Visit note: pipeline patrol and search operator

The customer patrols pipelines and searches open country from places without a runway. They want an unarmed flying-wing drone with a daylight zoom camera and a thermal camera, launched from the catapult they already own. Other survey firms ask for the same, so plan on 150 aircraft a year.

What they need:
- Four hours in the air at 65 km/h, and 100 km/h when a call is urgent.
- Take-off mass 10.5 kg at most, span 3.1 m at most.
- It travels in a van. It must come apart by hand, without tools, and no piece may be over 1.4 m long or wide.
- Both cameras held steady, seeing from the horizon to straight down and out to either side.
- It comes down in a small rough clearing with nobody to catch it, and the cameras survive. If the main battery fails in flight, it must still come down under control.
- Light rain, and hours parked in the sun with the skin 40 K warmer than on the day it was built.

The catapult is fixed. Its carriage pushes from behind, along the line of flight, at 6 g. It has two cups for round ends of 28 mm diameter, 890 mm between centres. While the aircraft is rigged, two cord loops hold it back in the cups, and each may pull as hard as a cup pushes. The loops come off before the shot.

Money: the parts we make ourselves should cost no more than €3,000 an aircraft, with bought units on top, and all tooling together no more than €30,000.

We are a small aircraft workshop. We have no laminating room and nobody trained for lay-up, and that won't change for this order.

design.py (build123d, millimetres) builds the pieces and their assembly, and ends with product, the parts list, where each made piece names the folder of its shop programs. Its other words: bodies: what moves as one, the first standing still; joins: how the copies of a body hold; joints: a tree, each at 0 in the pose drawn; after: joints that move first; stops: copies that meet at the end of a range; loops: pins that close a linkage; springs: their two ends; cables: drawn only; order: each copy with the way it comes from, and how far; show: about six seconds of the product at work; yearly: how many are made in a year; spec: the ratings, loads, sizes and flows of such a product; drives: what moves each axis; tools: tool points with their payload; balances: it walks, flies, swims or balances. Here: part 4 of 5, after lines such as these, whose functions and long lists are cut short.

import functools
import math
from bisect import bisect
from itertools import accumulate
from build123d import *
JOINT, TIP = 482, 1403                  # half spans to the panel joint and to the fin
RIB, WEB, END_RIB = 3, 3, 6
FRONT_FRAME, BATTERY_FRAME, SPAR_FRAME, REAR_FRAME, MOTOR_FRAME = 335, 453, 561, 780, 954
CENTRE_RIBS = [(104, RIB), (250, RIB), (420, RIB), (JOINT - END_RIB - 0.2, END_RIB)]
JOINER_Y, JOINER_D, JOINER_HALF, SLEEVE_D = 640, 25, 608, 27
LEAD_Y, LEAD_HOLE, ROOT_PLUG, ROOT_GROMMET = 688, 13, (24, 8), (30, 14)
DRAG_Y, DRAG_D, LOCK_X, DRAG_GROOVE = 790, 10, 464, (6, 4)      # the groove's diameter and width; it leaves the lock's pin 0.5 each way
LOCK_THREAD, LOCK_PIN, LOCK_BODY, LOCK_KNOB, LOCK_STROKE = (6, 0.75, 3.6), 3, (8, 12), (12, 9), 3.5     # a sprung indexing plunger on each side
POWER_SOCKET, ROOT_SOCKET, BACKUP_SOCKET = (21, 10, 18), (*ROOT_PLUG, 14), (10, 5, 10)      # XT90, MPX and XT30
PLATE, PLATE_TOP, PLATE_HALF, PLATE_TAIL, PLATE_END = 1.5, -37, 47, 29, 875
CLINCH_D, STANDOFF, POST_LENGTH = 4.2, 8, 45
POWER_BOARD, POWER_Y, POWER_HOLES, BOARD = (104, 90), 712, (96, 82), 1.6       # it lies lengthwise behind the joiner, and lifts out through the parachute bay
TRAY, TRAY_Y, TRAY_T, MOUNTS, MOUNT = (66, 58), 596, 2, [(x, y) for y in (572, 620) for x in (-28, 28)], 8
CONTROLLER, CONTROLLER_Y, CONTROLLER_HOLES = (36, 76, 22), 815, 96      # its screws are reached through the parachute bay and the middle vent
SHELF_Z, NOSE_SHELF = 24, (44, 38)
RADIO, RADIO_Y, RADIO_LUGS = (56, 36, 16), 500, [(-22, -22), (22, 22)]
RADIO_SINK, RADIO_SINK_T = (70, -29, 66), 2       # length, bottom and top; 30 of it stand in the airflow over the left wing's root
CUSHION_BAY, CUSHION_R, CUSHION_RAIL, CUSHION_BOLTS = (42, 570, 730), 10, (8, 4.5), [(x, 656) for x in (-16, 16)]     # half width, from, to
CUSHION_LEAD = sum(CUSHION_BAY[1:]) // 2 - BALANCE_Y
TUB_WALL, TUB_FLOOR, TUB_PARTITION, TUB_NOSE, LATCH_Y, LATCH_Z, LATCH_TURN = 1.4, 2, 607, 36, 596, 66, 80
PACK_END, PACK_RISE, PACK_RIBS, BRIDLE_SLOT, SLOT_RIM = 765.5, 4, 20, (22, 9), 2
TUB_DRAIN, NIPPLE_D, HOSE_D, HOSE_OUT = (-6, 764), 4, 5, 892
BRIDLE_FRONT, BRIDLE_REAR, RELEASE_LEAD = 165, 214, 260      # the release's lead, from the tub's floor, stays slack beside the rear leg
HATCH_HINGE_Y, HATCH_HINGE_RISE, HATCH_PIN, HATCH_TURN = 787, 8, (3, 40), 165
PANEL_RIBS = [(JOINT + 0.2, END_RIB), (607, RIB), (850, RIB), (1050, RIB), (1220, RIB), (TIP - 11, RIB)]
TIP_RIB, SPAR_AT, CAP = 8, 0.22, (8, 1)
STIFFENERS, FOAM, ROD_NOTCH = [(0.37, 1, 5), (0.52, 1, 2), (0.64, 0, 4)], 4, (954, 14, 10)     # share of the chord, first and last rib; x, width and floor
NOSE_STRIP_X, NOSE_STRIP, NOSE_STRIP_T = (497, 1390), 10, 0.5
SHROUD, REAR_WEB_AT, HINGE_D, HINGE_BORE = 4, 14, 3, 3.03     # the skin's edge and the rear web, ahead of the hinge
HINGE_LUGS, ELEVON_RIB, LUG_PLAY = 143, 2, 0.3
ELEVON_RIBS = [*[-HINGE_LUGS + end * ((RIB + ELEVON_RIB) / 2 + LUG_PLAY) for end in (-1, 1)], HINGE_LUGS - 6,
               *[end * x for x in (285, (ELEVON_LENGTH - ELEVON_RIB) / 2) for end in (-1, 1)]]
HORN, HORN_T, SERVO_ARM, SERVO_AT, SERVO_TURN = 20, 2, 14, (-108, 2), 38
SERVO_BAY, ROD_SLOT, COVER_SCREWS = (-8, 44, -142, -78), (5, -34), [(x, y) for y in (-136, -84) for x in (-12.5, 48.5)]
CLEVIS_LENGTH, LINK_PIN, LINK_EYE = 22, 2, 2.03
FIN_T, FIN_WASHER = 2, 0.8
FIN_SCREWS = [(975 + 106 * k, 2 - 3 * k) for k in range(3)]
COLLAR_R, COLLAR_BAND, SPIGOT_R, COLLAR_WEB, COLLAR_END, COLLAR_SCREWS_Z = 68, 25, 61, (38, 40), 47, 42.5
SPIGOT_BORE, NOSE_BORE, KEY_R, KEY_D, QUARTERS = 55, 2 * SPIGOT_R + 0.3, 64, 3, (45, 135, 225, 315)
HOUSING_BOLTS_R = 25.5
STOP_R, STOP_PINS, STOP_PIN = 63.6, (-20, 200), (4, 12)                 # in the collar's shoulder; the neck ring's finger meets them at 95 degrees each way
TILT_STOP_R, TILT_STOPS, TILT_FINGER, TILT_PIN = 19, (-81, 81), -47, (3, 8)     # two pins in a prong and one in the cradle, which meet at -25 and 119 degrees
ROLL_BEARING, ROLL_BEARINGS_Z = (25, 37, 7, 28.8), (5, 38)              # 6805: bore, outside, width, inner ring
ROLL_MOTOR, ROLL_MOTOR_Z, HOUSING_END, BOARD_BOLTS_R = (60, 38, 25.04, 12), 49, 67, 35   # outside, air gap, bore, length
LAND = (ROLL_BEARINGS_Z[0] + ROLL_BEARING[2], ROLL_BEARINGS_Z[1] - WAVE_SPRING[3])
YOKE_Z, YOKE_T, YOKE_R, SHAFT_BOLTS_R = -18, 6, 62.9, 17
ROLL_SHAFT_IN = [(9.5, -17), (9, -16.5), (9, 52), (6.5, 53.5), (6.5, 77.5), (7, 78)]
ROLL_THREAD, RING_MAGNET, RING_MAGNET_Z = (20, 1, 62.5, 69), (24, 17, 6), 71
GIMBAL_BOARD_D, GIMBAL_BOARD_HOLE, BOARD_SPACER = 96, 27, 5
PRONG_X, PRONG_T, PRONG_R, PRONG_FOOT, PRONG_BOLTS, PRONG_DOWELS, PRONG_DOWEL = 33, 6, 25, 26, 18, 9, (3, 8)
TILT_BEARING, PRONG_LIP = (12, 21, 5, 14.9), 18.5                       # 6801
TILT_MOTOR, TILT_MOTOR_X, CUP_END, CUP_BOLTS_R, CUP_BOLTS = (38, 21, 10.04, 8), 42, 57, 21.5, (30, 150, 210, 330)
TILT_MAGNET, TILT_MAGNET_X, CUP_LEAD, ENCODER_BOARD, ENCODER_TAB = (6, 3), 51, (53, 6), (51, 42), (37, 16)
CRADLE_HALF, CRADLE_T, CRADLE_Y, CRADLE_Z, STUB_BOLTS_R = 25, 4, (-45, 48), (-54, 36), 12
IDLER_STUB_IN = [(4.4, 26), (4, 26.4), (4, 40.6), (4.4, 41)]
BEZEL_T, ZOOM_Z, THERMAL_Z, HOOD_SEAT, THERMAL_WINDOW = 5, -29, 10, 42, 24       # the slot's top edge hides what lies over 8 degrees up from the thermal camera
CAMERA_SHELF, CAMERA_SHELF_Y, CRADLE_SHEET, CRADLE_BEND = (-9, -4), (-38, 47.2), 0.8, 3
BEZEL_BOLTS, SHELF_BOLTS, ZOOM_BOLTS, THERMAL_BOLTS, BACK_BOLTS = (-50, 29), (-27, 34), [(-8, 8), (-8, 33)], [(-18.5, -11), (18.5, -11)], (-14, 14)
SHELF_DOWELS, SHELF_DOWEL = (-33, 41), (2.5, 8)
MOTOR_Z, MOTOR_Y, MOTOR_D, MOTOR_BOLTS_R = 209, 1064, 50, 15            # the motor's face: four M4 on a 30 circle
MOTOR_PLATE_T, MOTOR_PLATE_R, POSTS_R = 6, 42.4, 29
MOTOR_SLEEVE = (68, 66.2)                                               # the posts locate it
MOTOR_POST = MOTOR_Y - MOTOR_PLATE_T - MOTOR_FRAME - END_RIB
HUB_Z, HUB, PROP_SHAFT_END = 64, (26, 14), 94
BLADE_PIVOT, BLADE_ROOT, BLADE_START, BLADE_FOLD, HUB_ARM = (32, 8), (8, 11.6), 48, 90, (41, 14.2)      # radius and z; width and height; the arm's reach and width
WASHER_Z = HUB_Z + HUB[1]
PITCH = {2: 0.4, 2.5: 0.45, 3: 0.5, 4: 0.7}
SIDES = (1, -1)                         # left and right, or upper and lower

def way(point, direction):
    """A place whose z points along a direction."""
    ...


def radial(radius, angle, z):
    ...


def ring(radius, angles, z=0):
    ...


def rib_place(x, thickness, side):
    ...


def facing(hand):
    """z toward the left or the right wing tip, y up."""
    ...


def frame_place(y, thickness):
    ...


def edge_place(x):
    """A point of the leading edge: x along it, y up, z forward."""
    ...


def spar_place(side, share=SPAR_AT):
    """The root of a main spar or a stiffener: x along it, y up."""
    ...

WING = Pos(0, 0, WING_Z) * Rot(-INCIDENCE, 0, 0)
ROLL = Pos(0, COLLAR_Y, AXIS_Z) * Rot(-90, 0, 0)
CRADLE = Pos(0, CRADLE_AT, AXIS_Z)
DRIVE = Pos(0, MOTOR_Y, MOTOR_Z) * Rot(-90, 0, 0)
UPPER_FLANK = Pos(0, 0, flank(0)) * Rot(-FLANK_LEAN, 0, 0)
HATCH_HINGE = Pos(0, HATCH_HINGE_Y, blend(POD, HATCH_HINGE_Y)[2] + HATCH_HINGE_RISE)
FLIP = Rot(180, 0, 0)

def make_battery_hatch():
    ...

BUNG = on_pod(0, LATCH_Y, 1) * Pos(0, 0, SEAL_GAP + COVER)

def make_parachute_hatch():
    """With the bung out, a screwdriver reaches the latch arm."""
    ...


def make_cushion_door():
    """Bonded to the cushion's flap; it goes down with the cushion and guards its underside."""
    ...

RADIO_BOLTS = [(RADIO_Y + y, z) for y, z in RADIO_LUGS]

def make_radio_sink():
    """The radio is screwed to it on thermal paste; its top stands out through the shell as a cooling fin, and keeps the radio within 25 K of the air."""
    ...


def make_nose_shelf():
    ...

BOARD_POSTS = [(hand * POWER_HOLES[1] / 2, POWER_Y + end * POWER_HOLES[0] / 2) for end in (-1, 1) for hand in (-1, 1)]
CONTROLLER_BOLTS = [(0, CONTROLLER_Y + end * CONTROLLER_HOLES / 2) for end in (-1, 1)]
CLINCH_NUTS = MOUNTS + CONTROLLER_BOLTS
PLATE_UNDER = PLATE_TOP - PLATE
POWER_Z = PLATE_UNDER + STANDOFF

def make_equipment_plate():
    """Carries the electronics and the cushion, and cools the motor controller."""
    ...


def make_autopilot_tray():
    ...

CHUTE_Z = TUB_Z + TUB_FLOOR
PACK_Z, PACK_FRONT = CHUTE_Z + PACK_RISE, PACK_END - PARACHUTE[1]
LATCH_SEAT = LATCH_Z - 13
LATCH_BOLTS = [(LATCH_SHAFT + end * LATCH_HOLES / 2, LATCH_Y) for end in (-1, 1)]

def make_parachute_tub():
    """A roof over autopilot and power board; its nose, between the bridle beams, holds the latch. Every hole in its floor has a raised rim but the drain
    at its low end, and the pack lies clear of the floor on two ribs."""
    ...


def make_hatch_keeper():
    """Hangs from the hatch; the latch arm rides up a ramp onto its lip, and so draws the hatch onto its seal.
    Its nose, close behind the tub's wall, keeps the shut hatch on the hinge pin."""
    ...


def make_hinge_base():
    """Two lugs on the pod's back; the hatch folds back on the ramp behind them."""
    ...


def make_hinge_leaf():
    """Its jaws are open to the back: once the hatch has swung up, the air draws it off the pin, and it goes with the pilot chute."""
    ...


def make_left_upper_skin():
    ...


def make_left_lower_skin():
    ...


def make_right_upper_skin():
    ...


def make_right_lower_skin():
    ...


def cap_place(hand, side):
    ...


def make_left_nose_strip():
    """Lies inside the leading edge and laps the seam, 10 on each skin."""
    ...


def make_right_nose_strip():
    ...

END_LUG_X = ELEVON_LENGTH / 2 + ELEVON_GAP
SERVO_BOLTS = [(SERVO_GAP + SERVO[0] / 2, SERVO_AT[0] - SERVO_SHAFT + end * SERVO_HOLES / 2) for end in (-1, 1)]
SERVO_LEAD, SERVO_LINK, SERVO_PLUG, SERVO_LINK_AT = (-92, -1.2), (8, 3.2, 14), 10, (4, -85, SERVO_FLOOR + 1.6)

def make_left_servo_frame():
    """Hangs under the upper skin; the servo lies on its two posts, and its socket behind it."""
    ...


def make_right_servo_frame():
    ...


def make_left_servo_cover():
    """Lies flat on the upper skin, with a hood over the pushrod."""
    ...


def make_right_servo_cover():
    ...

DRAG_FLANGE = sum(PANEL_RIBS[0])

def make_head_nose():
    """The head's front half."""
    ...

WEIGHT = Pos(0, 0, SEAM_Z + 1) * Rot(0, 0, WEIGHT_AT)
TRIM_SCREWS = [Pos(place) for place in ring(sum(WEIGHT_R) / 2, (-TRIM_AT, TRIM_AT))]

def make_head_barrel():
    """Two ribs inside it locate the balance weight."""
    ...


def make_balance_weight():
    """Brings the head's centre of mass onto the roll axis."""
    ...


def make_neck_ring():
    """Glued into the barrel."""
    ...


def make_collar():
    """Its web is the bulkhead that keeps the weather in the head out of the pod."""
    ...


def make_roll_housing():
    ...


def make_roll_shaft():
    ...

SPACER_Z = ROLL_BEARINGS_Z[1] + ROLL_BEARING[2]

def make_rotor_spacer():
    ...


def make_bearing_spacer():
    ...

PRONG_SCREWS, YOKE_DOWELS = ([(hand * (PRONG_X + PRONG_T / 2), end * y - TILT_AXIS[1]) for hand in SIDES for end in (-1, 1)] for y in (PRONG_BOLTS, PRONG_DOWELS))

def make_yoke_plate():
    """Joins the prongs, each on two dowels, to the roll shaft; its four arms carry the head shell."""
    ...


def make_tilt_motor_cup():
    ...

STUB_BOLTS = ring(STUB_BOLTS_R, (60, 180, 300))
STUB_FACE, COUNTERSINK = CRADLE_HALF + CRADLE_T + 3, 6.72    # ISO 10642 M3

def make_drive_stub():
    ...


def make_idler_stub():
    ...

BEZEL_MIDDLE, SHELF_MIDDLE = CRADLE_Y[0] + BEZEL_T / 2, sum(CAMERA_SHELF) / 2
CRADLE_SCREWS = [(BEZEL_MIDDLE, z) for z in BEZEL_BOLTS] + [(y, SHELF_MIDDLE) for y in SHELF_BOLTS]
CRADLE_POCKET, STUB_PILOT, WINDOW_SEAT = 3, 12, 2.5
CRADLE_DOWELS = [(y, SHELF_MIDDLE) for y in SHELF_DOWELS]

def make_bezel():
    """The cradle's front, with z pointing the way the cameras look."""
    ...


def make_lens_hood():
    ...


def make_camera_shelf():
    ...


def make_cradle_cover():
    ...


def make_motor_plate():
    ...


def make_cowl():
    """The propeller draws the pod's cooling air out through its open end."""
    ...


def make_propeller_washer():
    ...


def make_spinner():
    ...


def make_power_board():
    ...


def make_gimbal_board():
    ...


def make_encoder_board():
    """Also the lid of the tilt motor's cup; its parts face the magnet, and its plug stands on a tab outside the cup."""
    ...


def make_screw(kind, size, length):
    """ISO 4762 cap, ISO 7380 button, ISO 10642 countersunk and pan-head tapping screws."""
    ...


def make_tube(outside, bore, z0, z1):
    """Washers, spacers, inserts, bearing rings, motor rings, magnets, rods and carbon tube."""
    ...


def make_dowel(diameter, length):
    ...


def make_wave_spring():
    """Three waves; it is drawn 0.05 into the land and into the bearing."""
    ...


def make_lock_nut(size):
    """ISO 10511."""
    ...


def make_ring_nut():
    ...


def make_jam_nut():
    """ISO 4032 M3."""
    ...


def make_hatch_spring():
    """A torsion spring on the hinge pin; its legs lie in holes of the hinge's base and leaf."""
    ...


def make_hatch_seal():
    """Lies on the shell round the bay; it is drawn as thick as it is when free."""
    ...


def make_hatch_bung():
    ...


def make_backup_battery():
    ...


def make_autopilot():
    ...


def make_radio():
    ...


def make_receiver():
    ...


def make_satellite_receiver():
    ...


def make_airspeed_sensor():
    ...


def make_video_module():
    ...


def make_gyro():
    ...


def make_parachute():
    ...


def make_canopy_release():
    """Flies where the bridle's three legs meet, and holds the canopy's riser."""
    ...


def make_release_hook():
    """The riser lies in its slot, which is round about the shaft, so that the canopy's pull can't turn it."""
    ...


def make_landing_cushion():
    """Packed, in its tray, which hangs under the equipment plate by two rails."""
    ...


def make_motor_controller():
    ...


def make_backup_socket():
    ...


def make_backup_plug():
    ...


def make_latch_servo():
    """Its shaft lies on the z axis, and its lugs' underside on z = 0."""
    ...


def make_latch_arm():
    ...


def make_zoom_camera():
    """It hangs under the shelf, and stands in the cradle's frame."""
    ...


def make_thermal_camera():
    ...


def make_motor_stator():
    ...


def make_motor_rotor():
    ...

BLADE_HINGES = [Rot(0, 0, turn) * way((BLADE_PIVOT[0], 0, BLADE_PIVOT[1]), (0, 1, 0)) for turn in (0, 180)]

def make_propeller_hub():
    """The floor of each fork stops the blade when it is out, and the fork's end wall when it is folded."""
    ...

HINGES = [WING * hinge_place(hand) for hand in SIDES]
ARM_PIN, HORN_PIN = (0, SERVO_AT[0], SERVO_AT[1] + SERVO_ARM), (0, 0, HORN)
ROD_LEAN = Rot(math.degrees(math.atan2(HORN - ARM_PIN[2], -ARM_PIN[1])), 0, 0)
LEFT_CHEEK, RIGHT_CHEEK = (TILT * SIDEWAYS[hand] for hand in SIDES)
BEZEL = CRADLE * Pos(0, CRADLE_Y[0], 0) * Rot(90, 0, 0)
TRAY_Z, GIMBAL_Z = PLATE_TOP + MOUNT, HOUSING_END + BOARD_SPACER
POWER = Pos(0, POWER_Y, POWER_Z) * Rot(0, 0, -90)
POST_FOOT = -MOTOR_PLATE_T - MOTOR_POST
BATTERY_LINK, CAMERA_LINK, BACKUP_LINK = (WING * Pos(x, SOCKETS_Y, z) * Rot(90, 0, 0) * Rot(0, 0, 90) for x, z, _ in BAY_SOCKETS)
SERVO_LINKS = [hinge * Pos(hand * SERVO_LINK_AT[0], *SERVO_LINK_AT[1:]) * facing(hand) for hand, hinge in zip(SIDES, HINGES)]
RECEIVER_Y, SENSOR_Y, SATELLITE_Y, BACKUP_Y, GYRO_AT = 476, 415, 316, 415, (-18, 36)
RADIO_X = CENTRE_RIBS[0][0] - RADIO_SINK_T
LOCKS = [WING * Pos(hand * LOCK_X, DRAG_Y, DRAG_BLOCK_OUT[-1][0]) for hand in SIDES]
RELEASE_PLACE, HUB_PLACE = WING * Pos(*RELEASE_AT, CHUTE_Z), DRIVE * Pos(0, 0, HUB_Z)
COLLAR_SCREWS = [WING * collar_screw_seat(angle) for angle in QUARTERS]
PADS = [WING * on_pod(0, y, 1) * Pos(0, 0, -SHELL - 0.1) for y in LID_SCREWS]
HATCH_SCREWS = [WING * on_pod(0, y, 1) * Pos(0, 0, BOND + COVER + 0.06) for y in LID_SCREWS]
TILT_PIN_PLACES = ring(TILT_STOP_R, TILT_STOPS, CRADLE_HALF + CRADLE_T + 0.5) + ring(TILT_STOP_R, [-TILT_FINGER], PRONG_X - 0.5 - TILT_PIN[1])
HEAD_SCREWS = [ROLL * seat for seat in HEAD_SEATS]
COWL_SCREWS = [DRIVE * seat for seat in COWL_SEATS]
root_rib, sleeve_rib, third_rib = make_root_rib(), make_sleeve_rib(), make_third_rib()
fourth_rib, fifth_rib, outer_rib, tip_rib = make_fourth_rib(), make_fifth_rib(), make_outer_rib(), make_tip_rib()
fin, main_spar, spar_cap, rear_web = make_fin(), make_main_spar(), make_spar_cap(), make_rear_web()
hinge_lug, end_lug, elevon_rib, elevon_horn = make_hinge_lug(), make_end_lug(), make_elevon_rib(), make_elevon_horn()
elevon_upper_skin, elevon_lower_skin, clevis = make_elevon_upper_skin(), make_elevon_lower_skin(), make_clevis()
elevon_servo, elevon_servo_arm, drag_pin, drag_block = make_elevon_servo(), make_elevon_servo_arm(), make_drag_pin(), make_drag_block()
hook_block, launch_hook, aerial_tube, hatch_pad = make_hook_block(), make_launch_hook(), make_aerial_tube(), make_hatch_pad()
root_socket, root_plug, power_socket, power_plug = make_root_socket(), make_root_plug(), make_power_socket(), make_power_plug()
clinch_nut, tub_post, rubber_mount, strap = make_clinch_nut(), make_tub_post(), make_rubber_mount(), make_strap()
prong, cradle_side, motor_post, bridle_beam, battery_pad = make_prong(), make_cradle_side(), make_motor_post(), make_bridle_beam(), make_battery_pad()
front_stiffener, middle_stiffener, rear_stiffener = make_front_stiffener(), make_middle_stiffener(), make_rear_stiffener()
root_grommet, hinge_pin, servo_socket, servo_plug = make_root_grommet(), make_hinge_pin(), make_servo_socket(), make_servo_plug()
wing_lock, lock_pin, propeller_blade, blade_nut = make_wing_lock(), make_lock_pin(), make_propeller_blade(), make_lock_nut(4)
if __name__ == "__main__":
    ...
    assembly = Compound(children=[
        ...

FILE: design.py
        WING * make_battery_hatch(),  # Battery hatch-1
        *[place * hatch_pad for place in PADS],  # Hatch pad
        *[place * make_tube(5, 4, -6, 0) for place in PADS],  # Hatch insert
        *[place * make_screw("button", 4, 10) for place in HATCH_SCREWS],  # Hatch screw
        WING * Pos(0, 0, PLATE_UNDER) * make_equipment_plate(),  # Equipment plate-1
        *[WING * Pos(x, y, PLATE_UNDER) * FLIP * clinch_nut for x, y in CLINCH_NUTS],  # Clinch nut
        *[WING * Pos(x, y, PLATE_UNDER) * make_tube(CLINCH_D, 3, 0, STANDOFF) for x, y in BOARD_POSTS],  # Board standoff
        WING * POWER * make_power_board(),  # Power board-1
        *[WING * Pos(x, y, PLATE_TOP) * rubber_mount for x, y in MOUNTS],  # Rubber mount
        WING * Pos(0, TRAY_Y, TRAY_Z) * make_autopilot_tray(),  # Autopilot tray-1
        *[WING * Pos(x, y, TRAY_Z + TRAY_T) * make_screw("cap", 3, 5) for x, y in MOUNTS],  # Tray screw
        WING * Pos(0, TRAY_Y, TRAY_Z + TRAY_T) * make_autopilot(),  # Autopilot-1
        WING * rib_place(RADIO_X, RADIO_SINK_T, 1) * make_radio_sink(),  # Radio sink-1
        *[WING * Pos(CENTRE_RIBS[0][0], y, z) * facing(1) * clinch_nut for y, z in RADIO_BOLTS],  # Radio nut
        WING * Pos(RADIO_X, RADIO_Y, 0) * facing(-1) * make_radio(),  # Radio-1
        *[WING * Pos(RADIO_X - 2, y, z) * facing(-1) * make_screw("cap", 3, 6) for y, z in RADIO_BOLTS],  # Radio screw
        WING * Pos(-CENTRE_RIBS[0][0], RECEIVER_Y, 0) * facing(1) * Rot(0, 0, 90) * make_receiver(),  # Pilot receiver-1
        WING * Pos(0, CONTROLLER_Y, PLATE_TOP) * make_motor_controller(),  # Motor controller-1
        *[WING * Pos(x, y, PLATE_TOP + 2) * make_screw("cap", 3, 6) for x, y in CONTROLLER_BOLTS],  # Controller screw
        WING * Pos(0, FRONT_FRAME, SHELF_Z) * make_nose_shelf(),  # Nose shelf-1
        WING * Pos(0, SATELLITE_Y, SHELF_Z + RIB) * make_satellite_receiver(),  # Satellite receiver-1
        WING * Pos(-CENTRE_RIBS[0][0], SENSOR_Y, 0) * facing(1) * make_airspeed_sensor(),  # Airspeed sensor-1
        WING * Pos(CENTRE_RIBS[0][0], BACKUP_Y, 0) * facing(-1) * make_backup_battery(),  # Backup battery-1
        BACKUP_LINK * make_backup_socket(),  # Backup socket-1
        BACKUP_LINK * Pos(0, 0, BACKUP_SOCKET[2]) * make_backup_plug(),  # Backup plug-1
        CAMERA_LINK * root_socket,  # Camera socket-1
        CAMERA_LINK * Pos(0, 0, ROOT_SOCKET[2]) * root_plug,  # Camera plug-1

        WING * make_landing_cushion(),  # Landing cushion-1
        *[WING * Pos(x, y, PLATE_TOP) * make_screw("cap", 3, 8) for x, y in CUSHION_BOLTS],  # Cushion screw
        WING * make_cushion_door(),  # Cushion door-1
        *[WING * Pos(x, y, POWER_Z + BOARD) * tub_post for x, y in BOARD_POSTS],  # Tub post
        WING * make_parachute_tub(),  # Parachute tub-1
        *[WING * Pos(x, y, PACK_Z) * make_screw("button", 3, 10) for x, y in BOARD_POSTS],  # Tub screw
        WING * Pos(*TUB_DRAIN, CHUTE_Z) * make_tube(NIPPLE_D, NIPPLE_D - 0.6, -10, 0),  # Drain nipple-1
        WING * Pos(0, (PACK_FRONT + PACK_END) / 2, PACK_Z) * make_parachute(),  # Parachute-1
        RELEASE_PLACE * make_canopy_release(),  # Canopy release-1
        RELEASE_PLACE * make_release_hook(),  # Release hook-1
        WING * Pos(0, LATCH_Y, LATCH_SEAT) * make_latch_servo(),  # Latch servo-1
        WING * Pos(0, LATCH_Y, LATCH_Z) * make_latch_arm(),  # Latch arm-1
        *[WING * Pos(x, y, LATCH_SEAT + 1.5) * make_screw("tapping", 2.2, 6.5) for x, y in LATCH_BOLTS],  # Latch screw
        WING * make_parachute_hatch(),  # Parachute hatch-1
        WING * BUNG * make_hatch_bung(),  # Hatch bung-1
        WING * make_hatch_seal(),  # Hatch seal-1
        WING * make_hatch_keeper(),  # Hatch keeper-1
        WING * HATCH_HINGE * make_hinge_base(),  # Hinge base-1
        WING * HATCH_HINGE * make_hinge_leaf(),  # Hinge leaf-1
        WING * HATCH_HINGE * make_hatch_spring(),  # Hatch spring-1
        WING * HATCH_HINGE * Pos(-HATCH_PIN[1] / 2, 0, 0) * facing(1) * make_dowel(*HATCH_PIN),  # Hatch pin-1

        WING * make_left_upper_skin(),  # Left upper skin-1
        WING * make_left_lower_skin(),  # Left lower skin-1
        WING * make_right_upper_skin(),  # Right upper skin-1
        WING * make_right_lower_skin(),  # Right lower skin-1
        *[WING * spar_place(hand) * main_spar for hand in SIDES],  # Main spar
        *[WING * cap_place(hand, side) * spar_cap for hand in SIDES for side in SIDES],  # Spar cap
        *[WING * spar_place(hand, STIFFENERS[0][0]) * front_stiffener for hand in SIDES],  # Front stiffener
        *[WING * spar_place(hand, STIFFENERS[1][0]) * middle_stiffener for hand in SIDES],  # Middle stiffener
        *[WING * spar_place(hand, STIFFENERS[2][0]) * rear_stiffener for hand in SIDES],  # Rear stiffener
        WING * edge_place(NOSE_STRIP_X[0]) * make_left_nose_strip(),  # Left nose strip-1
        WING * edge_place(-NOSE_STRIP_X[0]) * make_right_nose_strip(),  # Right nose strip-1
        *[WING * rib_place(*PANEL_RIBS[0], hand) * root_rib for hand in SIDES],  # Root rib
        *[WING * rib_place(*PANEL_RIBS[1], hand) * sleeve_rib for hand in SIDES],  # Sleeve rib
        *[WING * rib_place(*PANEL_RIBS[2], hand) * third_rib for hand in SIDES],  # Third rib
        *[WING * rib_place(*PANEL_RIBS[3], hand) * fourth_rib for hand in SIDES],  # Fourth rib
        *[WING * rib_place(*PANEL_RIBS[4], hand) * fifth_rib for hand in SIDES],  # Fifth rib
        *[WING * rib_place(*PANEL_RIBS[5], hand) * outer_rib for hand in SIDES],  # Outer rib
        *[WING * rib_place(TIP - TIP_RIB, TIP_RIB, hand) * tip_rib for hand in SIDES],  # Tip rib
        *[rib_place(TIP, FIN_T, hand) * fin for hand in SIDES],  # Fin
        *[WING * Pos(hand * (TIP + FIN_T), y, z) * facing(hand) * make_tube(9, 4.3, 0, FIN_WASHER) for hand in SIDES for y, z in FIN_SCREWS],  # Fin washer
        *[WING * Pos(hand * (TIP + FIN_T + FIN_WASHER), y, z) * facing(hand) * make_screw("button", 4, 10) for hand in SIDES for y, z in FIN_SCREWS],  # Fin screw
        *[WING * Pos(hand * PANEL_RIBS[0][0], JOINER_Y, 0) * facing(hand) * make_tube(SLEEVE_D, JOINER_D + 0.1, 0, 128) for hand in SIDES],  # Sleeve
        *[WING * Pos(hand * DRAG_FLANGE, DRAG_Y, 0) * facing(hand) * drag_pin for hand in SIDES],  # Drag pin
        *[WING * Pos(hand * PANEL_RIBS[0][0], LEAD_Y, 0) * facing(hand) * root_plug for hand in SIDES],  # Root plug
        *[hinge * frame_place(-REAR_WEB_AT - RIB, RIB) * rear_web for hinge in HINGES],  # Rear web
        *[hinge * rib_place(HINGE_LUGS - RIB / 2, RIB, end) * hinge_lug for hinge in HINGES for end in SIDES],  # Hinge lug
        *[hinge * rib_place(END_LUG_X, RIB, end) * end_lug for hinge in HINGES for end in SIDES],  # End lug
        *[hinge * elevon_upper_skin for hinge in HINGES],  # Elevon upper skin
        *[hinge * elevon_lower_skin for hinge in HINGES],  # Elevon lower skin
        *[hinge * Pos(hand * x, 0, 0) * facing(1) * elevon_rib for hand, hinge in zip(SIDES, HINGES) for x in ELEVON_RIBS],  # Elevon rib
        *[hinge * facing(1) * elevon_horn for hinge in HINGES],  # Elevon horn
        *[hinge * facing(hand) * hinge_pin for hand, hinge in zip(SIDES, HINGES)],  # Hinge pin
        HINGES[0] * make_left_servo_frame(),  # Left servo frame-1
        HINGES[1] * make_right_servo_frame(),  # Right servo frame-1
        HINGES[0] * UPPER_FLANK * Pos(0, 0, 0.05) * make_left_servo_cover(),  # Left servo cover-1
        HINGES[1] * UPPER_FLANK * Pos(0, 0, 0.05) * make_right_servo_cover(),  # Right servo cover-1
        *[hinge * UPPER_FLANK * Pos(hand * x, y, 1.25) * make_screw("tapping", 2.2, 9.5) for hand, hinge in zip(SIDES, HINGES) for x, y in COVER_SCREWS],  # Cover screw

        *[hinge * Pos(0, *SERVO_AT) * Rot(0, 90 - 90 * hand, 0) * elevon_servo for hand, hinge in zip(SIDES, HINGES)],  # Elevon servo
        *[hinge * Pos(0, *SERVO_AT) * Rot(0, 0, 90 - 90 * hand) * elevon_servo_arm for hand, hinge in zip(SIDES, HINGES)],  # Servo arm
        *[hinge * Pos(hand * x, y, SERVO_AT[1] + 1) * make_screw("tapping", 2.2, 6.5) for hand, hinge in zip(SIDES, HINGES) for x, y in SERVO_BOLTS],  # Servo screw
        *[place * servo_socket for place in SERVO_LINKS],  # Servo socket
        *[place * Pos(0, 0, SERVO_LINK[2]) * servo_plug for place in SERVO_LINKS],  # Servo plug
        *[hinge * Pos(pin) * ROD_LEAN * Rot(0, 0, turn) * clevis for hinge in HINGES for pin, turn in ((ARM_PIN, 0), (HORN_PIN, 180))],  # Clevis
        *[hinge * Pos(pin) * ROD_LEAN * Rot(0, 0, turn) * Pos(0, CLEVIS_LENGTH, 0) * Rot(-90, 0, 0) * make_jam_nut()
          for hinge in HINGES for pin, turn in ((ARM_PIN, 0), (HORN_PIN, 180))],  # Jam nut
        *[hinge * Pos(ARM_PIN) * ROD_LEAN * Pos(0, 14, 0) * Rot(90, 0, 0) * make_tube(3, 0, -80, 0) for hinge in HINGES],  # Pushrod
        *[hinge * Pos(pin) * Pos(-3, 0, 0) * facing(1) * make_dowel(LINK_PIN, 6) for hinge in HINGES for pin in (ARM_PIN, HORN_PIN)],  # Clevis pin

        ROLL * make_collar(),  # Collar-1
        *[place * make_screw("button", 4, 16) for place in COLLAR_SCREWS[:2]],  # Lower collar screw
        *[place * make_screw("button", 4, 12) for place in COLLAR_SCREWS[2:]],  # Upper collar screw
        ROLL * Pos(KEY_R, 0, COLLAR_BAND - 4) * make_dowel(KEY_D, 8),  # Collar dowel-1
        *[ROLL * Pos(place) * make_dowel(*STOP_PIN) for place in ring(STOP_R, STOP_PINS, COLLAR_BAND - STOP_PIN[1])],  # Stop pin
        ROLL * make_roll_housing(),  # Roll housing-1
        *[ROLL * Pos(place) * FLIP * make_screw("cap", 3, 10) for place in ring(HOUSING_BOLTS_R, QUARTERS, COLLAR_WEB[0])],  # Housing screw
        *[ROLL * Pos(0, 0, z) * make_tube(ROLL_BEARING[1], ROLL_BEARING[3] + 0.5, 0, ROLL_BEARING[2]) for z in ROLL_BEARINGS_Z],  # Roll bearing outer
        *[ROLL * Pos(0, 0, z) * make_tube(ROLL_BEARING[3], ROLL_BEARING[0], 0, ROLL_BEARING[2]) for z in ROLL_BEARINGS_Z],  # Roll bearing inner
        ROLL * Pos(0, 0, ROLL_MOTOR_Z) * make_tube(*ROLL_MOTOR[:2], 0, ROLL_MOTOR[3]),  # Roll stator-1
        ROLL * Pos(0, 0, ROLL_MOTOR_Z) * make_tube(ROLL_MOTOR[1] - 0.6, ROLL_MOTOR[2], 0, ROLL_MOTOR[3]),  # Roll rotor-1
        ROLL * make_roll_shaft(),  # Roll shaft-1
        ROLL * make_tube(2 * ROLL_SHAFT_IN[-2][0], 11, ROLL_SHAFT_IN[0][1] - 1, ROLL_SHAFT_IN[-1][1] + 1),  # Shaft bush-1
        ROLL * Pos(0, 0, SPACER_Z) * make_rotor_spacer(),  # Rotor spacer-1
        ROLL * Pos(0, 0, LAND[0]) * make_bearing_spacer(),  # Bearing spacer-1
        ROLL * Pos(0, 0, LAND[1]) * make_wave_spring(),  # Wave spring-1
        ROLL * Pos(0, 0, ROLL_MOTOR_Z + ROLL_MOTOR[3]) * make_ring_nut(),  # Ring nut-1
        ROLL * Pos(0, 0, RING_MAGNET_Z) * make_tube(*RING_MAGNET[:2], 0, RING_MAGNET[2]),  # Ring magnet-1
        *[ROLL * Pos(place) * make_tube(6, 3.2, 0, BOARD_SPACER) for place in ring(BOARD_BOLTS_R, QUARTERS, HOUSING_END)],  # Board spacer
        ROLL * Pos(0, 0, GIMBAL_Z) * make_gimbal_board(),  # Gimbal board-1
        *[ROLL * Pos(place) * make_screw("cap", 3, 12) for place in ring(BOARD_BOLTS_R, QUARTERS, GIMBAL_Z + BOARD)],  # Gimbal board screw
        ROLL * Pos(0, 0, YOKE_Z) * make_yoke_plate(),  # Yoke plate-1
        *[ROLL * Pos(place) * FLIP * make_screw("cap", 3, 12) for place in ring(SHAFT_BOLTS_R, QUARTERS, YOKE_Z)],  # Yoke screw
        *[ROLL * Pos(x, y, YOKE_Z + YOKE_T) * make_screw("cap", 3, 12) for x, y in PRONG_SCREWS],  # Prong screw
        *[ROLL * Pos(x, y, YOKE_Z - PRONG_DOWEL[1] / 2) * make_dowel(*PRONG_DOWEL) for x, y in YOKE_DOWELS],  # Prong dowel
        ROLL * make_head_nose(),  # Head nose-1
        ROLL * make_head_barrel(),  # Head barrel-1
        ROLL * make_neck_ring(),  # Neck ring-1
        ROLL * WEIGHT * make_balance_weight(),  # Balance weight-1
        *[ROLL * WEIGHT * place * Pos(0, 0, -0.8) * make_tube(9, 4.3, 0, 0.8) for place in TRIM_SCREWS],  # Trim washer
        *[ROLL * WEIGHT * place * Pos(0, 0, -0.8) * FLIP * make_screw("cap", 4, 12) for place in TRIM_SCREWS],  # Trim screw
        *[place * make_screw("button", 3, 16) for place in HEAD_SCREWS],  # Head screw
        *[cheek * Pos(0, 0, PRONG_X) * prong for cheek in (LEFT_CHEEK, RIGHT_CHEEK)],  # Prong
        *[cheek * Pos(0, 0, PRONG_X) * make_tube(TILT_BEARING[1], TILT_BEARING[3] + 0.5, 0, TILT_BEARING[2]) for cheek in (LEFT_CHEEK, RIGHT_CHEEK)],  # Tilt bearing outer
        *[cheek * Pos(0, 0, PRONG_X) * make_tube(TILT_BEARING[3], TILT_BEARING[0], 0, TILT_BEARING[2]) for cheek in (LEFT_CHEEK, RIGHT_CHEEK)],  # Tilt bearing inner
        *[RIGHT_CHEEK * Pos(place) * make_dowel(*TILT_PIN) for place in TILT_PIN_PLACES],  # Tilt pin
        LEFT_CHEEK * make_tilt_motor_cup(),  # Tilt motor cup-1
        LEFT_CHEEK * radial(0, 0, CUP_LEAD[0]) * make_tube(CUP_LEAD[1], 5, 18.5, 25),  # Cup bush-1
        LEFT_CHEEK * Pos(0, 0, TILT_MOTOR_X) * make_tube(*TILT_MOTOR[:2], 0, TILT_MOTOR[3]),  # Tilt stator-1
        LEFT_CHEEK * Pos(0, 0, TILT_MOTOR_X) * make_tube(TILT_MOTOR[1] - 0.6, TILT_MOTOR[2], 0, TILT_MOTOR[3]),  # Tilt rotor-1
        LEFT_CHEEK * Pos(0, 0, TILT_MAGNET_X) * make_tube(TILT_MAGNET[0], 0, 0, TILT_MAGNET[1]),  # Tilt magnet-1
        LEFT_CHEEK * Pos(0, 0, CUP_END + BOARD) * FLIP * make_encoder_board(),  # Encoder board-1
        *[LEFT_CHEEK * Pos(place) * make_screw("cap", 2.5, 25) for place in ring(CUP_BOLTS_R, CUP_BOLTS, CUP_END + BOARD)],  # Cup screw
        LEFT_CHEEK * make_drive_stub(),  # Drive stub-1
        RIGHT_CHEEK * make_idler_stub(),  # Idler stub-1
        RIGHT_CHEEK * make_tube(2 * IDLER_STUB_IN[1][0], 6, IDLER_STUB_IN[0][1] - 1, IDLER_STUB_IN[-1][1] + 1),  # Stub bush-1
        *[cheek * Pos(x, y, STUB_FACE) * make_screw("countersunk", 3, 8) for cheek in (LEFT_CHEEK, RIGHT_CHEEK) for x, y, _ in STUB_BOLTS],  # Stub screw
        *[CRADLE * rib_place(CRADLE_HALF, CRADLE_T, hand) * cradle_side for hand in SIDES],  # Cradle side
        *[CRADLE * Pos(hand * (CRADLE_HALF + CRADLE_T), y, z) * facing(hand) * make_screw("cap", 2.5, 10) for hand in SIDES for y, z in CRADLE_SCREWS],  # Cradle screw
        *[CRADLE * Pos(hand * (CRADLE_HALF + CRADLE_T), y, z) * facing(-hand) * make_dowel(*SHELF_DOWEL) for hand in SIDES for y, z in CRADLE_DOWELS],  # Cradle dowel
        BEZEL * make_bezel(),  # Bezel-1
        BEZEL * Pos(0, ZOOM_Z, 0) * make_lens_hood(),  # Lens hood-1
        BEZEL * Pos(0, ZOOM_Z, 1) * make_tube(38, 0, 0, 2),  # Glass window-1
        BEZEL * Pos(0, THERMAL_Z, -WINDOW_SEAT) * make_tube(THERMAL_WINDOW, 0, 0, 2),  # Germanium window-1
        CRADLE * Pos(0, 0, CAMERA_SHELF[0]) * make_camera_shelf(),  # Camera shelf-1
        CRADLE * make_zoom_camera(),  # Zoom camera-1
        *[CRADLE * Pos(x, y, CAMERA_SHELF[1]) * make_screw("cap", 2.5, 10) for x, y in ZOOM_BOLTS],  # Zoom screw
        CRADLE * make_thermal_camera(),  # Thermal camera-1
        *[CRADLE * Pos(x, y, CAMERA_SHELF[1] + 2) * make_screw("cap", 2.5, 6) for x, y in THERMAL_BOLTS],  # Thermal screw
        CRADLE * Pos(10, 30, CAMERA_SHELF[1]) * make_video_module(),  # Video module-1
        CRADLE * Pos(*GYRO_AT, CAMERA_SHELF[1]) * make_gyro(),  # Gyro-1
        CRADLE * make_cradle_cover(),  # Cradle cover-1
        *[CRADLE * way((x, CRADLE_Y[1], SHELF_MIDDLE), (0, 1, 0)) * make_screw("cap", 2.5, 6) for x in BACK_BOLTS],  # Back screw

        *[DRIVE * Pos(place) * motor_post for place in ring(POSTS_R, QUARTERS, POST_FOOT)],  # Motor post
        DRIVE * Pos(0, 0, POST_FOOT) * make_tube(*MOTOR_SLEEVE, 0, MOTOR_POST),  # Motor sleeve-1
        *[DRIVE * Pos(place) * make_tube(9, 4.3, 0, 0.8) for place in ring(POSTS_R, QUARTERS, POST_FOOT - END_RIB - 0.8)],  # Frame washer
        *[DRIVE * Pos(place) * FLIP * make_screw("cap", 4, 16) for place in ring(POSTS_R, QUARTERS, POST_FOOT - END_RIB - 0.8)],  # Frame screw
        DRIVE * make_motor_plate(),  # Motor plate-1
        *[DRIVE * Pos(place) * make_screw("cap", 4, 16) for place in ring(POSTS_R, QUARTERS)],  # Post screw
        DRIVE * make_motor_stator(),  # Motor stator-1
        DRIVE * make_motor_rotor(),  # Motor rotor-1
        *[DRIVE * Pos(place) * FLIP * make_screw("cap", 4, 12) for place in ring(MOTOR_BOLTS_R, QUARTERS, -MOTOR_PLATE_T)],  # Motor screw
        DRIVE * make_cowl(),  # Cowl-1
        *[place * make_screw("button", 3, 6) for place in COWL_SCREWS],  # Cowl screw
        HUB_PLACE * make_propeller_hub(),  # Propeller hub-1
        *[HUB_PLACE * Rot(0, 0, turn) * propeller_blade for turn in (0, 180)],  # Propeller blade
        *[HUB_PLACE * hinge * Pos(0, 0, HUB_ARM[1] / 2) * make_screw("cap", 4, 20) for hinge in BLADE_HINGES],  # Blade screw
        *[HUB_PLACE * hinge * Pos(0, 0, -HUB_ARM[1] / 2) * FLIP * blade_nut for hinge in BLADE_HINGES],  # Blade nut
        DRIVE * Pos(0, 0, WASHER_Z) * make_propeller_washer(),  # Propeller washer-1
        DRIVE * Pos(0, 0, WASHER_Z + 4) * make_lock_nut(8),  # Propeller nut-1
        DRIVE * Pos(0, 0, WASHER_Z + 2) * make_spinner(),  # Spinner-1
        DRIVE * Pos(0, 0, WASHER_Z + 24) * make_screw("cap", 3, 16),  # Spinner screw-1
    ])


# ---------------------------------------------------------------- product
def at(frame, *point):
    return [round(v, 3) for v in (frame * Pos(*point)).position]


def toward(frame, *direction):
    return [round(v, 6) for v in (frame * Pos(*direction)).position - frame.position]


def one(*names):
    return [f"{name}-1" for name in names]


def some(name, count, k=0):
    """The k-th set of that many copies; the left wing has set 0 and the right wing set 1."""
    return [f"{name}-{k * count + i + 1}" for i in range(count)]


def put(copies, direction=None, travel=40):
    return {"put": copies, "from": direction, "travel": travel} if direction else {"put": copies}


def each(copies, places, travel=30):
    return [put([copy], toward(place, 0, 0, 1), travel) for copy, place in zip(copies, places)]


def group(name, steps, direction, travel):
    return [{"group": name, "steps": steps}, put(["@" + name], direction, travel)]


def joined(how, first, others):
    return [[first, other, how] for other in others]


def made(material, finish, *names, **more):
    return {name: {"folder": name.lower().replace(" ", "_"), "material": material, "finish": finish, **more} for name in names}


def standard(size, *names):
    return {name: {"bought": size, "finish": "stainless steel"} if size.startswith("ISO7380") else {"bought": size} for name in names}


def bought(name, material, finish, grams, **more):
    return {"bought": name, "material": material, "finish": finish, "grams": grams, **more}


def thread(size, start, end, male=False, pitch=None):
    return {"male": male, "d": size, "pitch": pitch or PITCH[size], "from": start, "to": end}


UP, DOWN, AFT, FORE = toward(WING, 0, 0, 1), toward(WING, 0, 0, -1), toward(WING, 0, 1, 0), toward(WING, 0, -1, 0)
LEFT, RIGHT, BACK, FRONT, ABOVE, BELOW = [1, 0, 0], [-1, 0, 0], [0, 1, 0], [0, -1, 0], [0, 0, 1], [0, 0, -1]
HANDS = ("Left", "Right")
RIB_NAMES = ("Root rib", "Sleeve rib", "Third rib", "Fourth rib", "Fifth rib", "Outer rib")
CENTRE_RIB_NAMES = ("Inner rib", "Middle rib", "Hook rib", "End rib")
STIFFENER_NAMES = ("Front stiffener", "Middle stiffener", "Rear stiffener")
FOAM_RIB_NAMES = [f"Foam rib {letter}" for letter in "ABCDEFG"]
LONGERON_NAMES = [f"{hand} {side} longeron" for hand in HANDS for side in ("upper", "lower")]
GREY, ALUMINIUM = "#b4b4b4 paint", "aluminium 6061-T6"
ROLL_MOTOR_NAME, TILT_MOTOR_NAME = "frameless brushless torque motor 60 x 12, 9 ohm, 12 V, 0.3 N m", "frameless brushless torque motor 38 x 8, 9 ohm, 12 V, 0.1 N m"
SERVO_NAME, LATCH_NAME = "wing servo 35 x 15 x 33 with steel gears and arm, 6 to 7.4 V, 2 N m", "micro servo 23 x 12 x 26 with steel gears, arm and fail-safe position, 6 to 7.4 V, 0.5 N m"
RELEASE_NAME, LOCK_NAME = "parachute release for 2 kN with servo and hook, 6 to 7.4 V, 0.5 N m", "indexing plunger M6 x 0.75 with sprung 3 mm pin and knob, stroke 3.5"
MOTOR_NAME = "brushless outrunner motor 50 x 56 with index sensor, 230 rpm/V, 30 V 1200 W"

PIECES = {
    **made("ASA", GREY, "Lower shell", "Upper shell", "Left cuff", "Right cuff", "Chin", "Battery hatch", "Parachute hatch"),
    **made("plywood", GREY, "Left upper skin", "Left lower skin", "Right upper skin", "Right lower skin"),
    **made("ASA", GREY, "Elevon upper skin", "Elevon lower skin", "Left socket", "Right socket", "Aerial tube", "Head nose", "Head barrel", "Cowl", "Tip rib", "Cushion door"),
    **made("ASA", "#b4b4b4 plastic", "Nose ring", "Neck ring", "Belly saddle", "Probe holder", "Hatch pad", "Parachute tub", "Hatch keeper", "Hinge base",
           "Hinge leaf", "Left servo frame", "Right servo frame", "Left servo cover", "Right servo cover", "Left nose strip", "Right nose strip"),
    **made("ASA", "#383838 plastic", "Brow", "Brow saddle", "Lens hood"),
    **made("plywood", "plywood", "Front frame", "Battery frame", "Spar frame", "Rear frame", *CENTRE_RIB_NAMES, *RIB_NAMES, "Battery floor",
           "Nose shelf", "Autopilot tray", "Main spar", "Rear web"),
    **made("foam", "white plastic", *STIFFENER_NAMES),
    **made("rubber EPDM", "black rubber", "Root grommet"),
    **made("phenolic laminate", GREY, "Fin"),
    **made("phenolic laminate", "grey plastic", "Motor frame", "Hinge lug", "End lug", "Elevon horn", "Elevon rib"),
    **made(ALUMINIUM, "aluminium", "Collar", "Hook block", "Motor plate", "Motor post", "Propeller washer", "Spinner", "Rotor spacer", "Roll housing",
           "Bearing spacer", "Bridle beam", "Drag block"),
    **made("aluminium 7075-T6", "aluminium", "Roll shaft", "Drive stub", "Idler stub", "Drag pin"),
    **made(ALUMINIUM, "black anodised aluminium", "Yoke plate", "Prong", "Tilt motor cup", "Cradle side", "Bezel", "Camera shelf"),
    **made("aluminium 5052-H32", "black anodised aluminium", "Cradle cover"),
    **made("aluminium 5052-H32", "aluminium", "Equipment plate", "Launch hook"),
    **made("FR4", "green plastic", "Power board", "Gimbal board", "Encoder board"),
    **made("foam", "white plastic", *FOAM_RIB_NAMES),
    **made("plywood", "plywood", "Battery stop"),
    **made("aluminium 5052-H32", "aluminium", "Radio sink"),
    **made("mild steel S235", "zinc steel", "Balance weight"),

    **standard("ISO7380 M3x6", "Cowl screw", "Brow screw"), **standard("ISO7380 M3x8", "Hook screw"),
    **standard("ISO7380 M3x10", "Block screw", "Tub screw"), **standard("ISO7380 M3x16", "Head screw"),
    **standard("ISO7380 M4x10", "Belly screw", "Hatch screw"), **standard("ISO7380 M4x12", "Upper collar screw"), **standard("ISO7380 M4x16", "Lower collar screw"),
    **standard("ISO4762 M2.5x6", "Thermal screw", "Back screw"), **standard("ISO4762 M2.5x10", "Cradle screw", "Zoom screw"), **standard("ISO4762 M2.5x25", "Cup screw"),
    **standard("ISO4762 M3x5", "Tray screw"), **standard("ISO4762 M3x6", "Controller screw", "Radio screw"), **standard("ISO4762 M3x8", "Cushion screw"),
    **standard("ISO4762 M3x10", "Housing screw"), **standard("ISO4762 M3x12", "Gimbal board screw", "Yoke screw", "Prong screw"), **standard("ISO4762 M3x16", "Spinner screw"),
    **standard("ISO4762 M4x12", "Motor screw", "Trim screw"), **standard("ISO4762 M4x16", "Frame screw", "Post screw"),
    **standard("ISO10642 M3x8", "Stub screw"), **standard("TAPPING 2.2x6.5", "Latch screw", "Servo screw"), **standard("TAPPING 2.2x9.5", "Cover screw"),
    **standard("ISO2338 2x6", "Clevis pin"), **standard("ISO2338 2.5x8", "Cradle dowel"), **standard("ISO2338 3x8", "Collar dowel", "Tilt pin", "Prong dowel"),
    **standard("ISO2338 3x40", "Hatch pin"), **standard("ISO2338 4x12", "Stop pin"),
    **standard("INSERT M3x4", "Brow insert"), **standard("INSERT M4x6", "Belly insert", "Hatch insert"),
    **standard("CLINCH M3", "Clinch nut", "Radio nut"), **standard("STANDOFF M3x8", "Board standoff"), **standard("ISO7089 M4", "Frame washer", "Trim washer"),
    **standard("ISO7040 M8", "Propeller nut"), **standard("ISO10511 M4", "Blade nut"),
    **standard("ISO4032 M3", "Jam nut"), **standard("ROD M3x80", "Pushrod"),
    **standard("BEARING 6805", "Roll bearing outer", "Roll bearing inner"), **standard("BEARING 6801", "Tilt bearing outer", "Tilt bearing inner"),
    "Fin screw": bought("nylon button head screw M4 x 10", "PA6", "white plastic", 0.3, threads=[thread(4, [0, 0, 0], [0, 0, -10], True)]),
    "Fin washer": bought("nylon washer 9 x 4.3 x 0.8", "PA6", "white plastic", 0.05),
    "Ring nut": bought("lock nut DIN 981 KM4, M20 x 1", "steel", "steel", 19, threads=[thread(20, [0, 0, 0], [0, 0, 6], pitch=1)]),
    "Wave spring": bought("wave spring washer 36.6 x 32 x 0.5 for a 37 bearing, 2.6 high when free, 60 N at 1.5", "spring steel", "steel", 1, flexible=True),
    "Shaft bush": bought("PTFE tube 13 x 11 as a cable bush, cut to 97", "PTFE", "white plastic", 8),
    "Stub bush": bought("PTFE tube 8 x 6 as a cable bush, cut to 17", "PTFE", "white plastic", 0.8),
    "Cup bush": bought("PTFE tube 6 x 5 as a cable bush, cut to 6.5", "PTFE", "white plastic", 0.1),
    "Board spacer": bought("nylon spacer 6 x 3.2 x 5", "PA6", "white plastic", 0.1),
    "Tub post": bought("hexagon spacer M3 x 45, male and female", "aluminium", "aluminium", 3.2,
                       threads=[thread(3, [0, 0, 0], [0, 0, -5], True), thread(3, [0, 0, POST_LENGTH], [0, 0, POST_LENGTH - 5.5])]),
    "Rubber mount": bought("rubber vibration mount 8 x 8, M3 male and female", "rubber NR", "black rubber", 1.5,
                           threads=[thread(3, [0, 0, 0], [0, 0, -5], True), thread(3, [0, 0, MOUNT], [0, 0, MOUNT - 3.5])]),
    "Clevis": bought("steel clevis M3 with 2 mm eye", "steel", "steel", 2, threads=[thread(3, [0, CLEVIS_LENGTH, 0], [0, 13, 0])]),
    "Hatch spring": bought("torsion spring 1.1 x 8.1, 16 coils, left-handed, wound up 190 degrees as fitted", "spring steel", "steel", 2.9, flexible=True),
    "Joiner": bought("carbon fibre tube 25 x 22, cut to 1216", "carbon fibre", "black plastic", 208),
    "Sleeve": bought("carbon fibre tube 27 x 25.1, cut to 128", "carbon fibre", "black plastic", 15),
    "Spar cap": bought("carbon fibre strip 8 x 1, cut to 990", "carbon fibre", "black plastic", 12),
    **{name: bought("carbon fibre strip 10 x 2, cut to 408", "carbon fibre", "black plastic", 13) for name in LONGERON_NAMES},
    "Motor sleeve": bought("carbon fibre tube 68 x 66.2, cut to 98", "carbon fibre", "black plastic", 29),
    "Wing lock": bought(LOCK_NAME, "stainless steel", "stainless steel", 5, threads=[thread(LOCK_THREAD[0], [0, 0, 0], [0, 0, -LOCK_THREAD[2]], True, LOCK_THREAD[1])]),
    "Lock pin": bought(LOCK_NAME, "stainless steel", "stainless steel", 6),
    "Hatch seal": bought("soft self-adhesive foam sealing tape 3 x 1.5, cut to 630", "foam", "black rubber", 0.5),
    "Battery pad": bought("self-adhesive rubber tape 15 x 1, cut to 80", "rubber EPDM", "black rubber", 1.4),
    "Rubbing strip": bought("self-adhesive rubbing strip 6 x 3, cut to 175", "TPU", "#b4b4b4 plastic", 3),
    "Hatch bung": bought("rubber blanking plug for a 6 mm hole", "rubber EPDM", "black rubber", 0.2),
    "Drain nipple": bought("brass tube 4 x 3.4, cut to 10", "brass", "brass", 0.3),
    "Hinge pin": bought("carbon fibre rod 3, cut to 958 and pointed", "carbon fibre", "black plastic", 11),
    "Airspeed probe": bought("pitot-static tube 6 x 112 with two hose nipples", "aluminium", "aluminium", 7),
    "Aerial": bought("sleeve dipole aerial 12 x 120 with SMA plug", "ABS", "black plastic", 14),
    "Compass": bought("three-axis compass module 12 x 40 with plug, 5 V 0.02 W", "ABS", "black plastic", 6),
    "Battery": bought("lithium-ion pouch battery pack 8S, 29 V 25 Ah, with protection, thermistor and carrying loop", "PVC", "blue plastic", 2950),
    "Backup battery": bought("lithium iron phosphate battery pack 2S, 6.6 V 0.7 Ah 10 C, with protection and thermistor", "PVC", "blue plastic", 42),
    "Battery strap": bought("hook-and-loop strap 20 x 550 with buckle", "webbing", "black fabric", 8, flexible=True),
    "Battery girth": bought("polyester webbing strap 20 x 500 with cam buckle, 1.5 kN", "webbing", "black fabric", 14, flexible=True),
    "Power socket": bought("XT90 socket 90 A", "PA6", "yellow plastic", 8),
    "Battery plug": bought("XT90-S anti-spark plug 90 A", "PA6", "yellow plastic", 8),
    "Arming socket": bought("XT90 socket 90 A", "PA6", "yellow plastic", 8),
    "Arming plug": bought("XT90-S anti-spark loop key 90 A", "PA6", "red plastic", 10),
    "Root socket": bought("MPX six-pin socket 10 A", "PA6", "green plastic", 3),
    "Root plug": bought("MPX six-pin plug 10 A", "PA6", "green plastic", 3),
    "Camera socket": bought("MPX eight-pin socket 10 A", "PA6", "green plastic", 3),
    "Camera plug": bought("MPX eight-pin plug 10 A", "PA6", "green plastic", 3),
    "Backup socket": bought("XT30 socket 15 A", "PA6", "yellow plastic", 1),
    "Backup plug": bought("XT30 plug 15 A", "PA6", "yellow plastic", 1),
    "Servo socket": bought("three-pin servo socket with lock, 3 A", "PA6", "black plastic", 0.6),
    "Servo plug": bought("three-pin servo plug, 3 A", "PA6", "black plastic", 0.4),
    "Autopilot": bought("autopilot module with gyros, accelerometers and barometer, 5 V 2 W", "ABS", "dark grey plastic", 45),
    "Radio": bought("video and telemetry radio modem, 12 V 6 W", "aluminium", "aluminium", 70),
    "Pilot receiver": bought("radio control receiver, 5 V 0.3 W", "ABS", "black plastic", 6),
    "Satellite receiver": bought("satellite receiver with patch aerial, 5 V 0.3 W", "ABS", "black plastic", 26),
    "Airspeed sensor": bought("differential pressure sensor module, 5 V 0.05 W", "ABS", "black plastic", 6),
    "Motor controller": bought("potted brushless motor controller with brake and a 5 to 12 V standby input for it, 50 V 60 A", "aluminium", "red paint", 85),
    "Parachute": bought(f"packed parachute 4.5 m2 with spring-loaded pilot chute, bag and three-leg aramid bridle, legs {BRIDLE_FRONT}, {BRIDLE_FRONT} and {BRIDLE_REAR} long",
                        "fabric", "orange fabric", 340),
    "Canopy release": bought(RELEASE_NAME, "aluminium", "red paint", 34), "Release hook": bought(RELEASE_NAME, "steel", "steel", 8),
    "Landing cushion": bought(f"packed two-chamber landing cushion 700 x 300 x 350, its middle {CUSHION_LEAD} ahead of its tray's, with 7 kPa bleed valves and blower, 6 to 7.4 V 8 W",
                              "fabric", "dark grey fabric", 150,
                              threads=[thread(3, [x, y, PLATE_UNDER], [x, y, PLATE_UNDER - 8]) for x, y in CUSHION_BOLTS]),
    "Elevon servo": bought(SERVO_NAME, "aluminium", "dark grey paint", 36), "Servo arm": bought(SERVO_NAME, "aluminium", "aluminium", 4),
    "Latch servo": bought(LATCH_NAME, "aluminium", "dark grey paint", 18), "Latch arm": bought(LATCH_NAME, "aluminium", "aluminium", 2),
    "Roll stator": bought(ROLL_MOTOR_NAME, "steel", "copper", 95), "Roll rotor": bought(ROLL_MOTOR_NAME, "steel", "steel", 45),
    "Tilt stator": bought(TILT_MOTOR_NAME, "steel", "copper", 32), "Tilt rotor": bought(TILT_MOTOR_NAME, "steel", "steel", 14),
    "Ring magnet": bought("encoder ring magnet 24 x 17 x 6, N42, magnetised across", "neodymium", "steel", 10),
    "Tilt magnet": bought("encoder magnet 6 x 3, N42, magnetised across", "neodymium", "steel", 0.6),
    "Zoom camera": bought("zoom block camera 10x, 12 V 3.5 W", "aluminium", "black paint", 120, threads=[thread(2.5, [x, y, CAMERA_SHELF[0]], [x, y, CAMERA_SHELF[0] - 7]) for x, y in ZOOM_BOLTS]),
    "Thermal camera": bought("thermal camera core with lens, 5 V 1 W", "aluminium", "black paint", 50),
    "Video module": bought("two-channel video encoder module, 12 V 3 W", "aluminium", "black paint", 25),
    "Gyro": bought("three-axis gyro and accelerometer module, 3.3 V 0.02 W", "ABS", "black plastic", 2),
    "Glass window": bought("coated glass window 38 x 2", "glass", "clear", 6),
    "Germanium window": bought("germanium window 24 x 2", "germanium", "chrome", 5),
    "Motor stator": bought(MOTOR_NAME, "aluminium", "black paint", 210, threads=[thread(4, [x, y, 0], [x, y, 8]) for x, y, _ in ring(MOTOR_BOLTS_R, QUARTERS)]),
    "Motor rotor": bought(MOTOR_NAME, "steel", "black paint", 170, threads=[thread(8, [0, 0, PROP_SHAFT_END], [0, 0, WASHER_Z - 2], True, 1.25),
                                                                           thread(3, [0, 0, PROP_SHAFT_END], [0, 0, PROP_SHAFT_END - 10])]),
    "Propeller hub": bought("folding propeller hub, 64 between its pivots, for 8 mm roots and an 8 mm shaft", "aluminium", "black anodised aluminium", 39),
    "Propeller blade": bought("carbon fibre folding pusher propeller blade 22 x 14", "carbon fibre", "#555555 plastic", 23),
    "Blade screw": bought("folding propeller pivot screw M4 x 20 with a plain shank of 13", "steel", "blackened steel", 2.7, threads=[thread(4, [0, 0, -13], [0, 0, -20], True)]),
}


def panel_bodies(k):
    side = HANDS[k].lower()
    return {f"{side} elevon": some("Elevon upper skin", 1, k) + some("Elevon lower skin", 1, k) + some("Elevon rib", len(ELEVON_RIBS), k) + some("Elevon horn", 1, k),
            f"{side} servo arm": some("Servo arm", 1, k), f"{side} lock": some("Lock pin", 1, k), f"{side} blade": some("Propeller blade", 1, k),
            f"{side} pushrod": some("Pushrod", 1, k) + some("Clevis", 2, k) + some("Jam nut", 2, k) + some("Clevis pin", 2, k)}


def panel_joins(k):
    def own(name):
        return f"{name}-{k + 1}"

    ribs, upper, lower = [own(name) for name in RIB_NAMES], f"{HANDS[k]} upper skin-1", f"{HANDS[k]} lower skin-1"
    caps, formers = some("Spar cap", 2, k), some("Elevon rib", len(ELEVON_RIBS), k) + [own("Elevon horn")]
    webs, frame = [own(name) for name in ("Rear web", *STIFFENER_NAMES)] + [f"{HANDS[k]} nose strip-1"], f"{HANDS[k]} servo frame-1"
    return [*joined("glue", own("Main spar"), ribs + caps), *joined("glue", own("Third rib"), [own(name) for name in STIFFENER_NAMES]),
            *joined("glue", upper, ribs + webs + [caps[0], frame]),
            *joined("glue", lower, ribs + webs + [caps[1]]),
            [frame, own("Servo socket"), "glue"], [own("Servo socket"), own("Servo plug"), "press"],
            *joined("glue", own("Rear web"), some("Hinge lug", 2, k) + some("End lug", 2, k)),
            *joined("glue", ribs[0], [own("Sleeve"), own("Drag pin"), own("Root plug")]),
            [ribs[1], own("Sleeve"), "glue"], [ribs[-1], own("Tip rib"), "glue"],
            *joined("glue", own("Elevon upper skin"), formers), *joined("glue", own("Elevon lower skin"), formers),
            [own("End rib"), own("Hook block"), "glue"],
            # A clevis comes with its pin, which snaps in and out
            *[[clevis, pin, "press"] for clevis, pin in zip(some("Clevis", 2, k), some("Clevis pin", 2, k))],
            *joined("glue", own("End rib"), [own("Drag block"), own("Root grommet")]), [own("Root grommet"), own("Root socket"), "glue"],
            *joined("glue", f"{HANDS[k]} cuff-1", one("Upper shell", "Lower shell")),
            *joined("glue", f"{HANDS[k]} socket-1", one("Upper shell", "Lower shell") + [("Aerial-1", "Compass-1")[k], own("Aerial tube")])]


def panel_joints(k):
    side, hinge = HANDS[k].lower(), HINGES[k]
    axis = toward(hinge, 1, 0, 0)
    return [{"name": f"{side} servo", "type": "hinge", "on": "airframe", "moves": f"{side} servo arm", "at": at(hinge, 0, *SERVO_AT), "axis": axis, "range": [-SERVO_TURN, SERVO_TURN]},
            {"name": f"{side} link", "type": "hinge", "on": f"{side} servo arm", "moves": f"{side} pushrod", "at": at(hinge, *ARM_PIN), "axis": axis, "range": [-45, 45]},
            {"name": f"{side} elevon", "type": "hinge", "on": "airframe", "moves": f"{side} elevon", "at": at(hinge, 0, 0, 0), "axis": axis, "range": [-25, 25]},
            {"name": f"{side} lock", "type": "slide", "on": "airframe", "moves": f"{side} lock", "at": at(LOCKS[k], 0, 0, LOCK_BODY[1] / 2), "axis": UP, "range": [0, LOCK_STROKE],
             "holds_by": "hand"},
            {"name": f"{side} blade", "type": "hinge", "on": "propeller", "moves": f"{side} blade", "at": at(HUB_PLACE * BLADE_HINGES[k], 0, 0, 0),
             "axis": toward(HUB_PLACE * BLADE_HINGES[k], 0, 0, -1), "range": [0, BLADE_FOLD], "holds_by": "load"}]

def panel_steps(k):
    def own(*names):
        return [f"{name}-{k + 1}" for name in names]

    hand, hinge, side = SIDES[k], HINGES[k], HANDS[k]
    out, inward, spar = [hand, 0, 0], [-hand, 0, 0], WING * spar_place(hand)
    along, behind, normal = toward(hinge, hand, 0, 0), toward(hinge, 0, 1, 0), toward(hinge * UPPER_FLANK, 0, 0, 1)
    caps, clevises, pins = (some(name, 2, k) for name in ("Spar cap", "Clevis", "Clevis pin"))
    rod_way = toward(hinge * ROD_LEAN, 0, 1, 0)
    return [
        put(own("Main spar")), put(own(*RIB_NAMES[1:-1]), UP, 70),
        put(own("Root rib"), toward(spar, -1, 0, 0), 20), put(own("Outer rib"), toward(spar, 1, 0, 0), 20),
        put(caps[:1], UP, 20), put(caps[1:], DOWN, 20),
        put(own("Sleeve"), inward, 140), put(own("Drag pin"), out, 45), put(own("Root plug"), inward, 25), put(own(*STIFFENER_NAMES), DOWN, 70),
        # Lugs and elevon ribs are bonded while they are threaded on a straight 3.02 mandrel, which brings their bores in line
        *group(f"{side} rear web", [put(own("Rear web")), put(some("Hinge lug", 2, k) + some("End lug", 2, k), behind, 15)], AFT, 120),
        *group(f"{side} bottom", [put([f"{side} lower skin-1"]), put([f"{side} nose strip-1"], UP, 30)], DOWN, 70),
        *group(f"{side} top", [put([f"{side} upper skin-1"]), put([f"{side} servo frame-1"], DOWN, 40)], UP, 70), put(own("Servo socket"), UP, 30),
        put(own("Tip rib"), out, 15),
        *group(f"{side} elevon", [put(own("Elevon lower skin")), put(some("Elevon rib", len(ELEVON_RIBS), k) + own("Elevon horn"), UP, 25), put(own("Elevon upper skin"), UP, 35)], behind, 85),
        put(own("Hinge pin"), along, 980),
        *group(f"{side} linkage", [put(own("Elevon servo", "Servo arm")), put(clevises[:1], rod_way, 20), put(pins[:1], toward(hinge, -hand, 0, 0), 12),
                                   put(own("Pushrod"), rod_way, 15), put(some("Jam nut", 2, k), rod_way, 80), put(clevises[1:], rod_way, 15)], UP, 45),
        put(some("Servo screw", 2, k), UP, 35), put(pins[1:], along, 12), {"put": own("Servo plug"), "path": [toward(hinge, hand * 7, 0, 0), toward(hinge, 0, 0, 30)]},
        put([f"{side} servo cover-1"], normal, 20), put(some("Cover screw", 4, k), normal, 15),
        put(own("Fin"), out, 15), put(some("Fin washer", 3, k), out, 10), put(some("Fin screw", 3, k), out, 15)]


FOAM_RIB_COPIES, LONGERON_COPIES = [copy for name in FOAM_RIB_NAMES for copy in some(name, 2)], one(*LONGERON_NAMES)
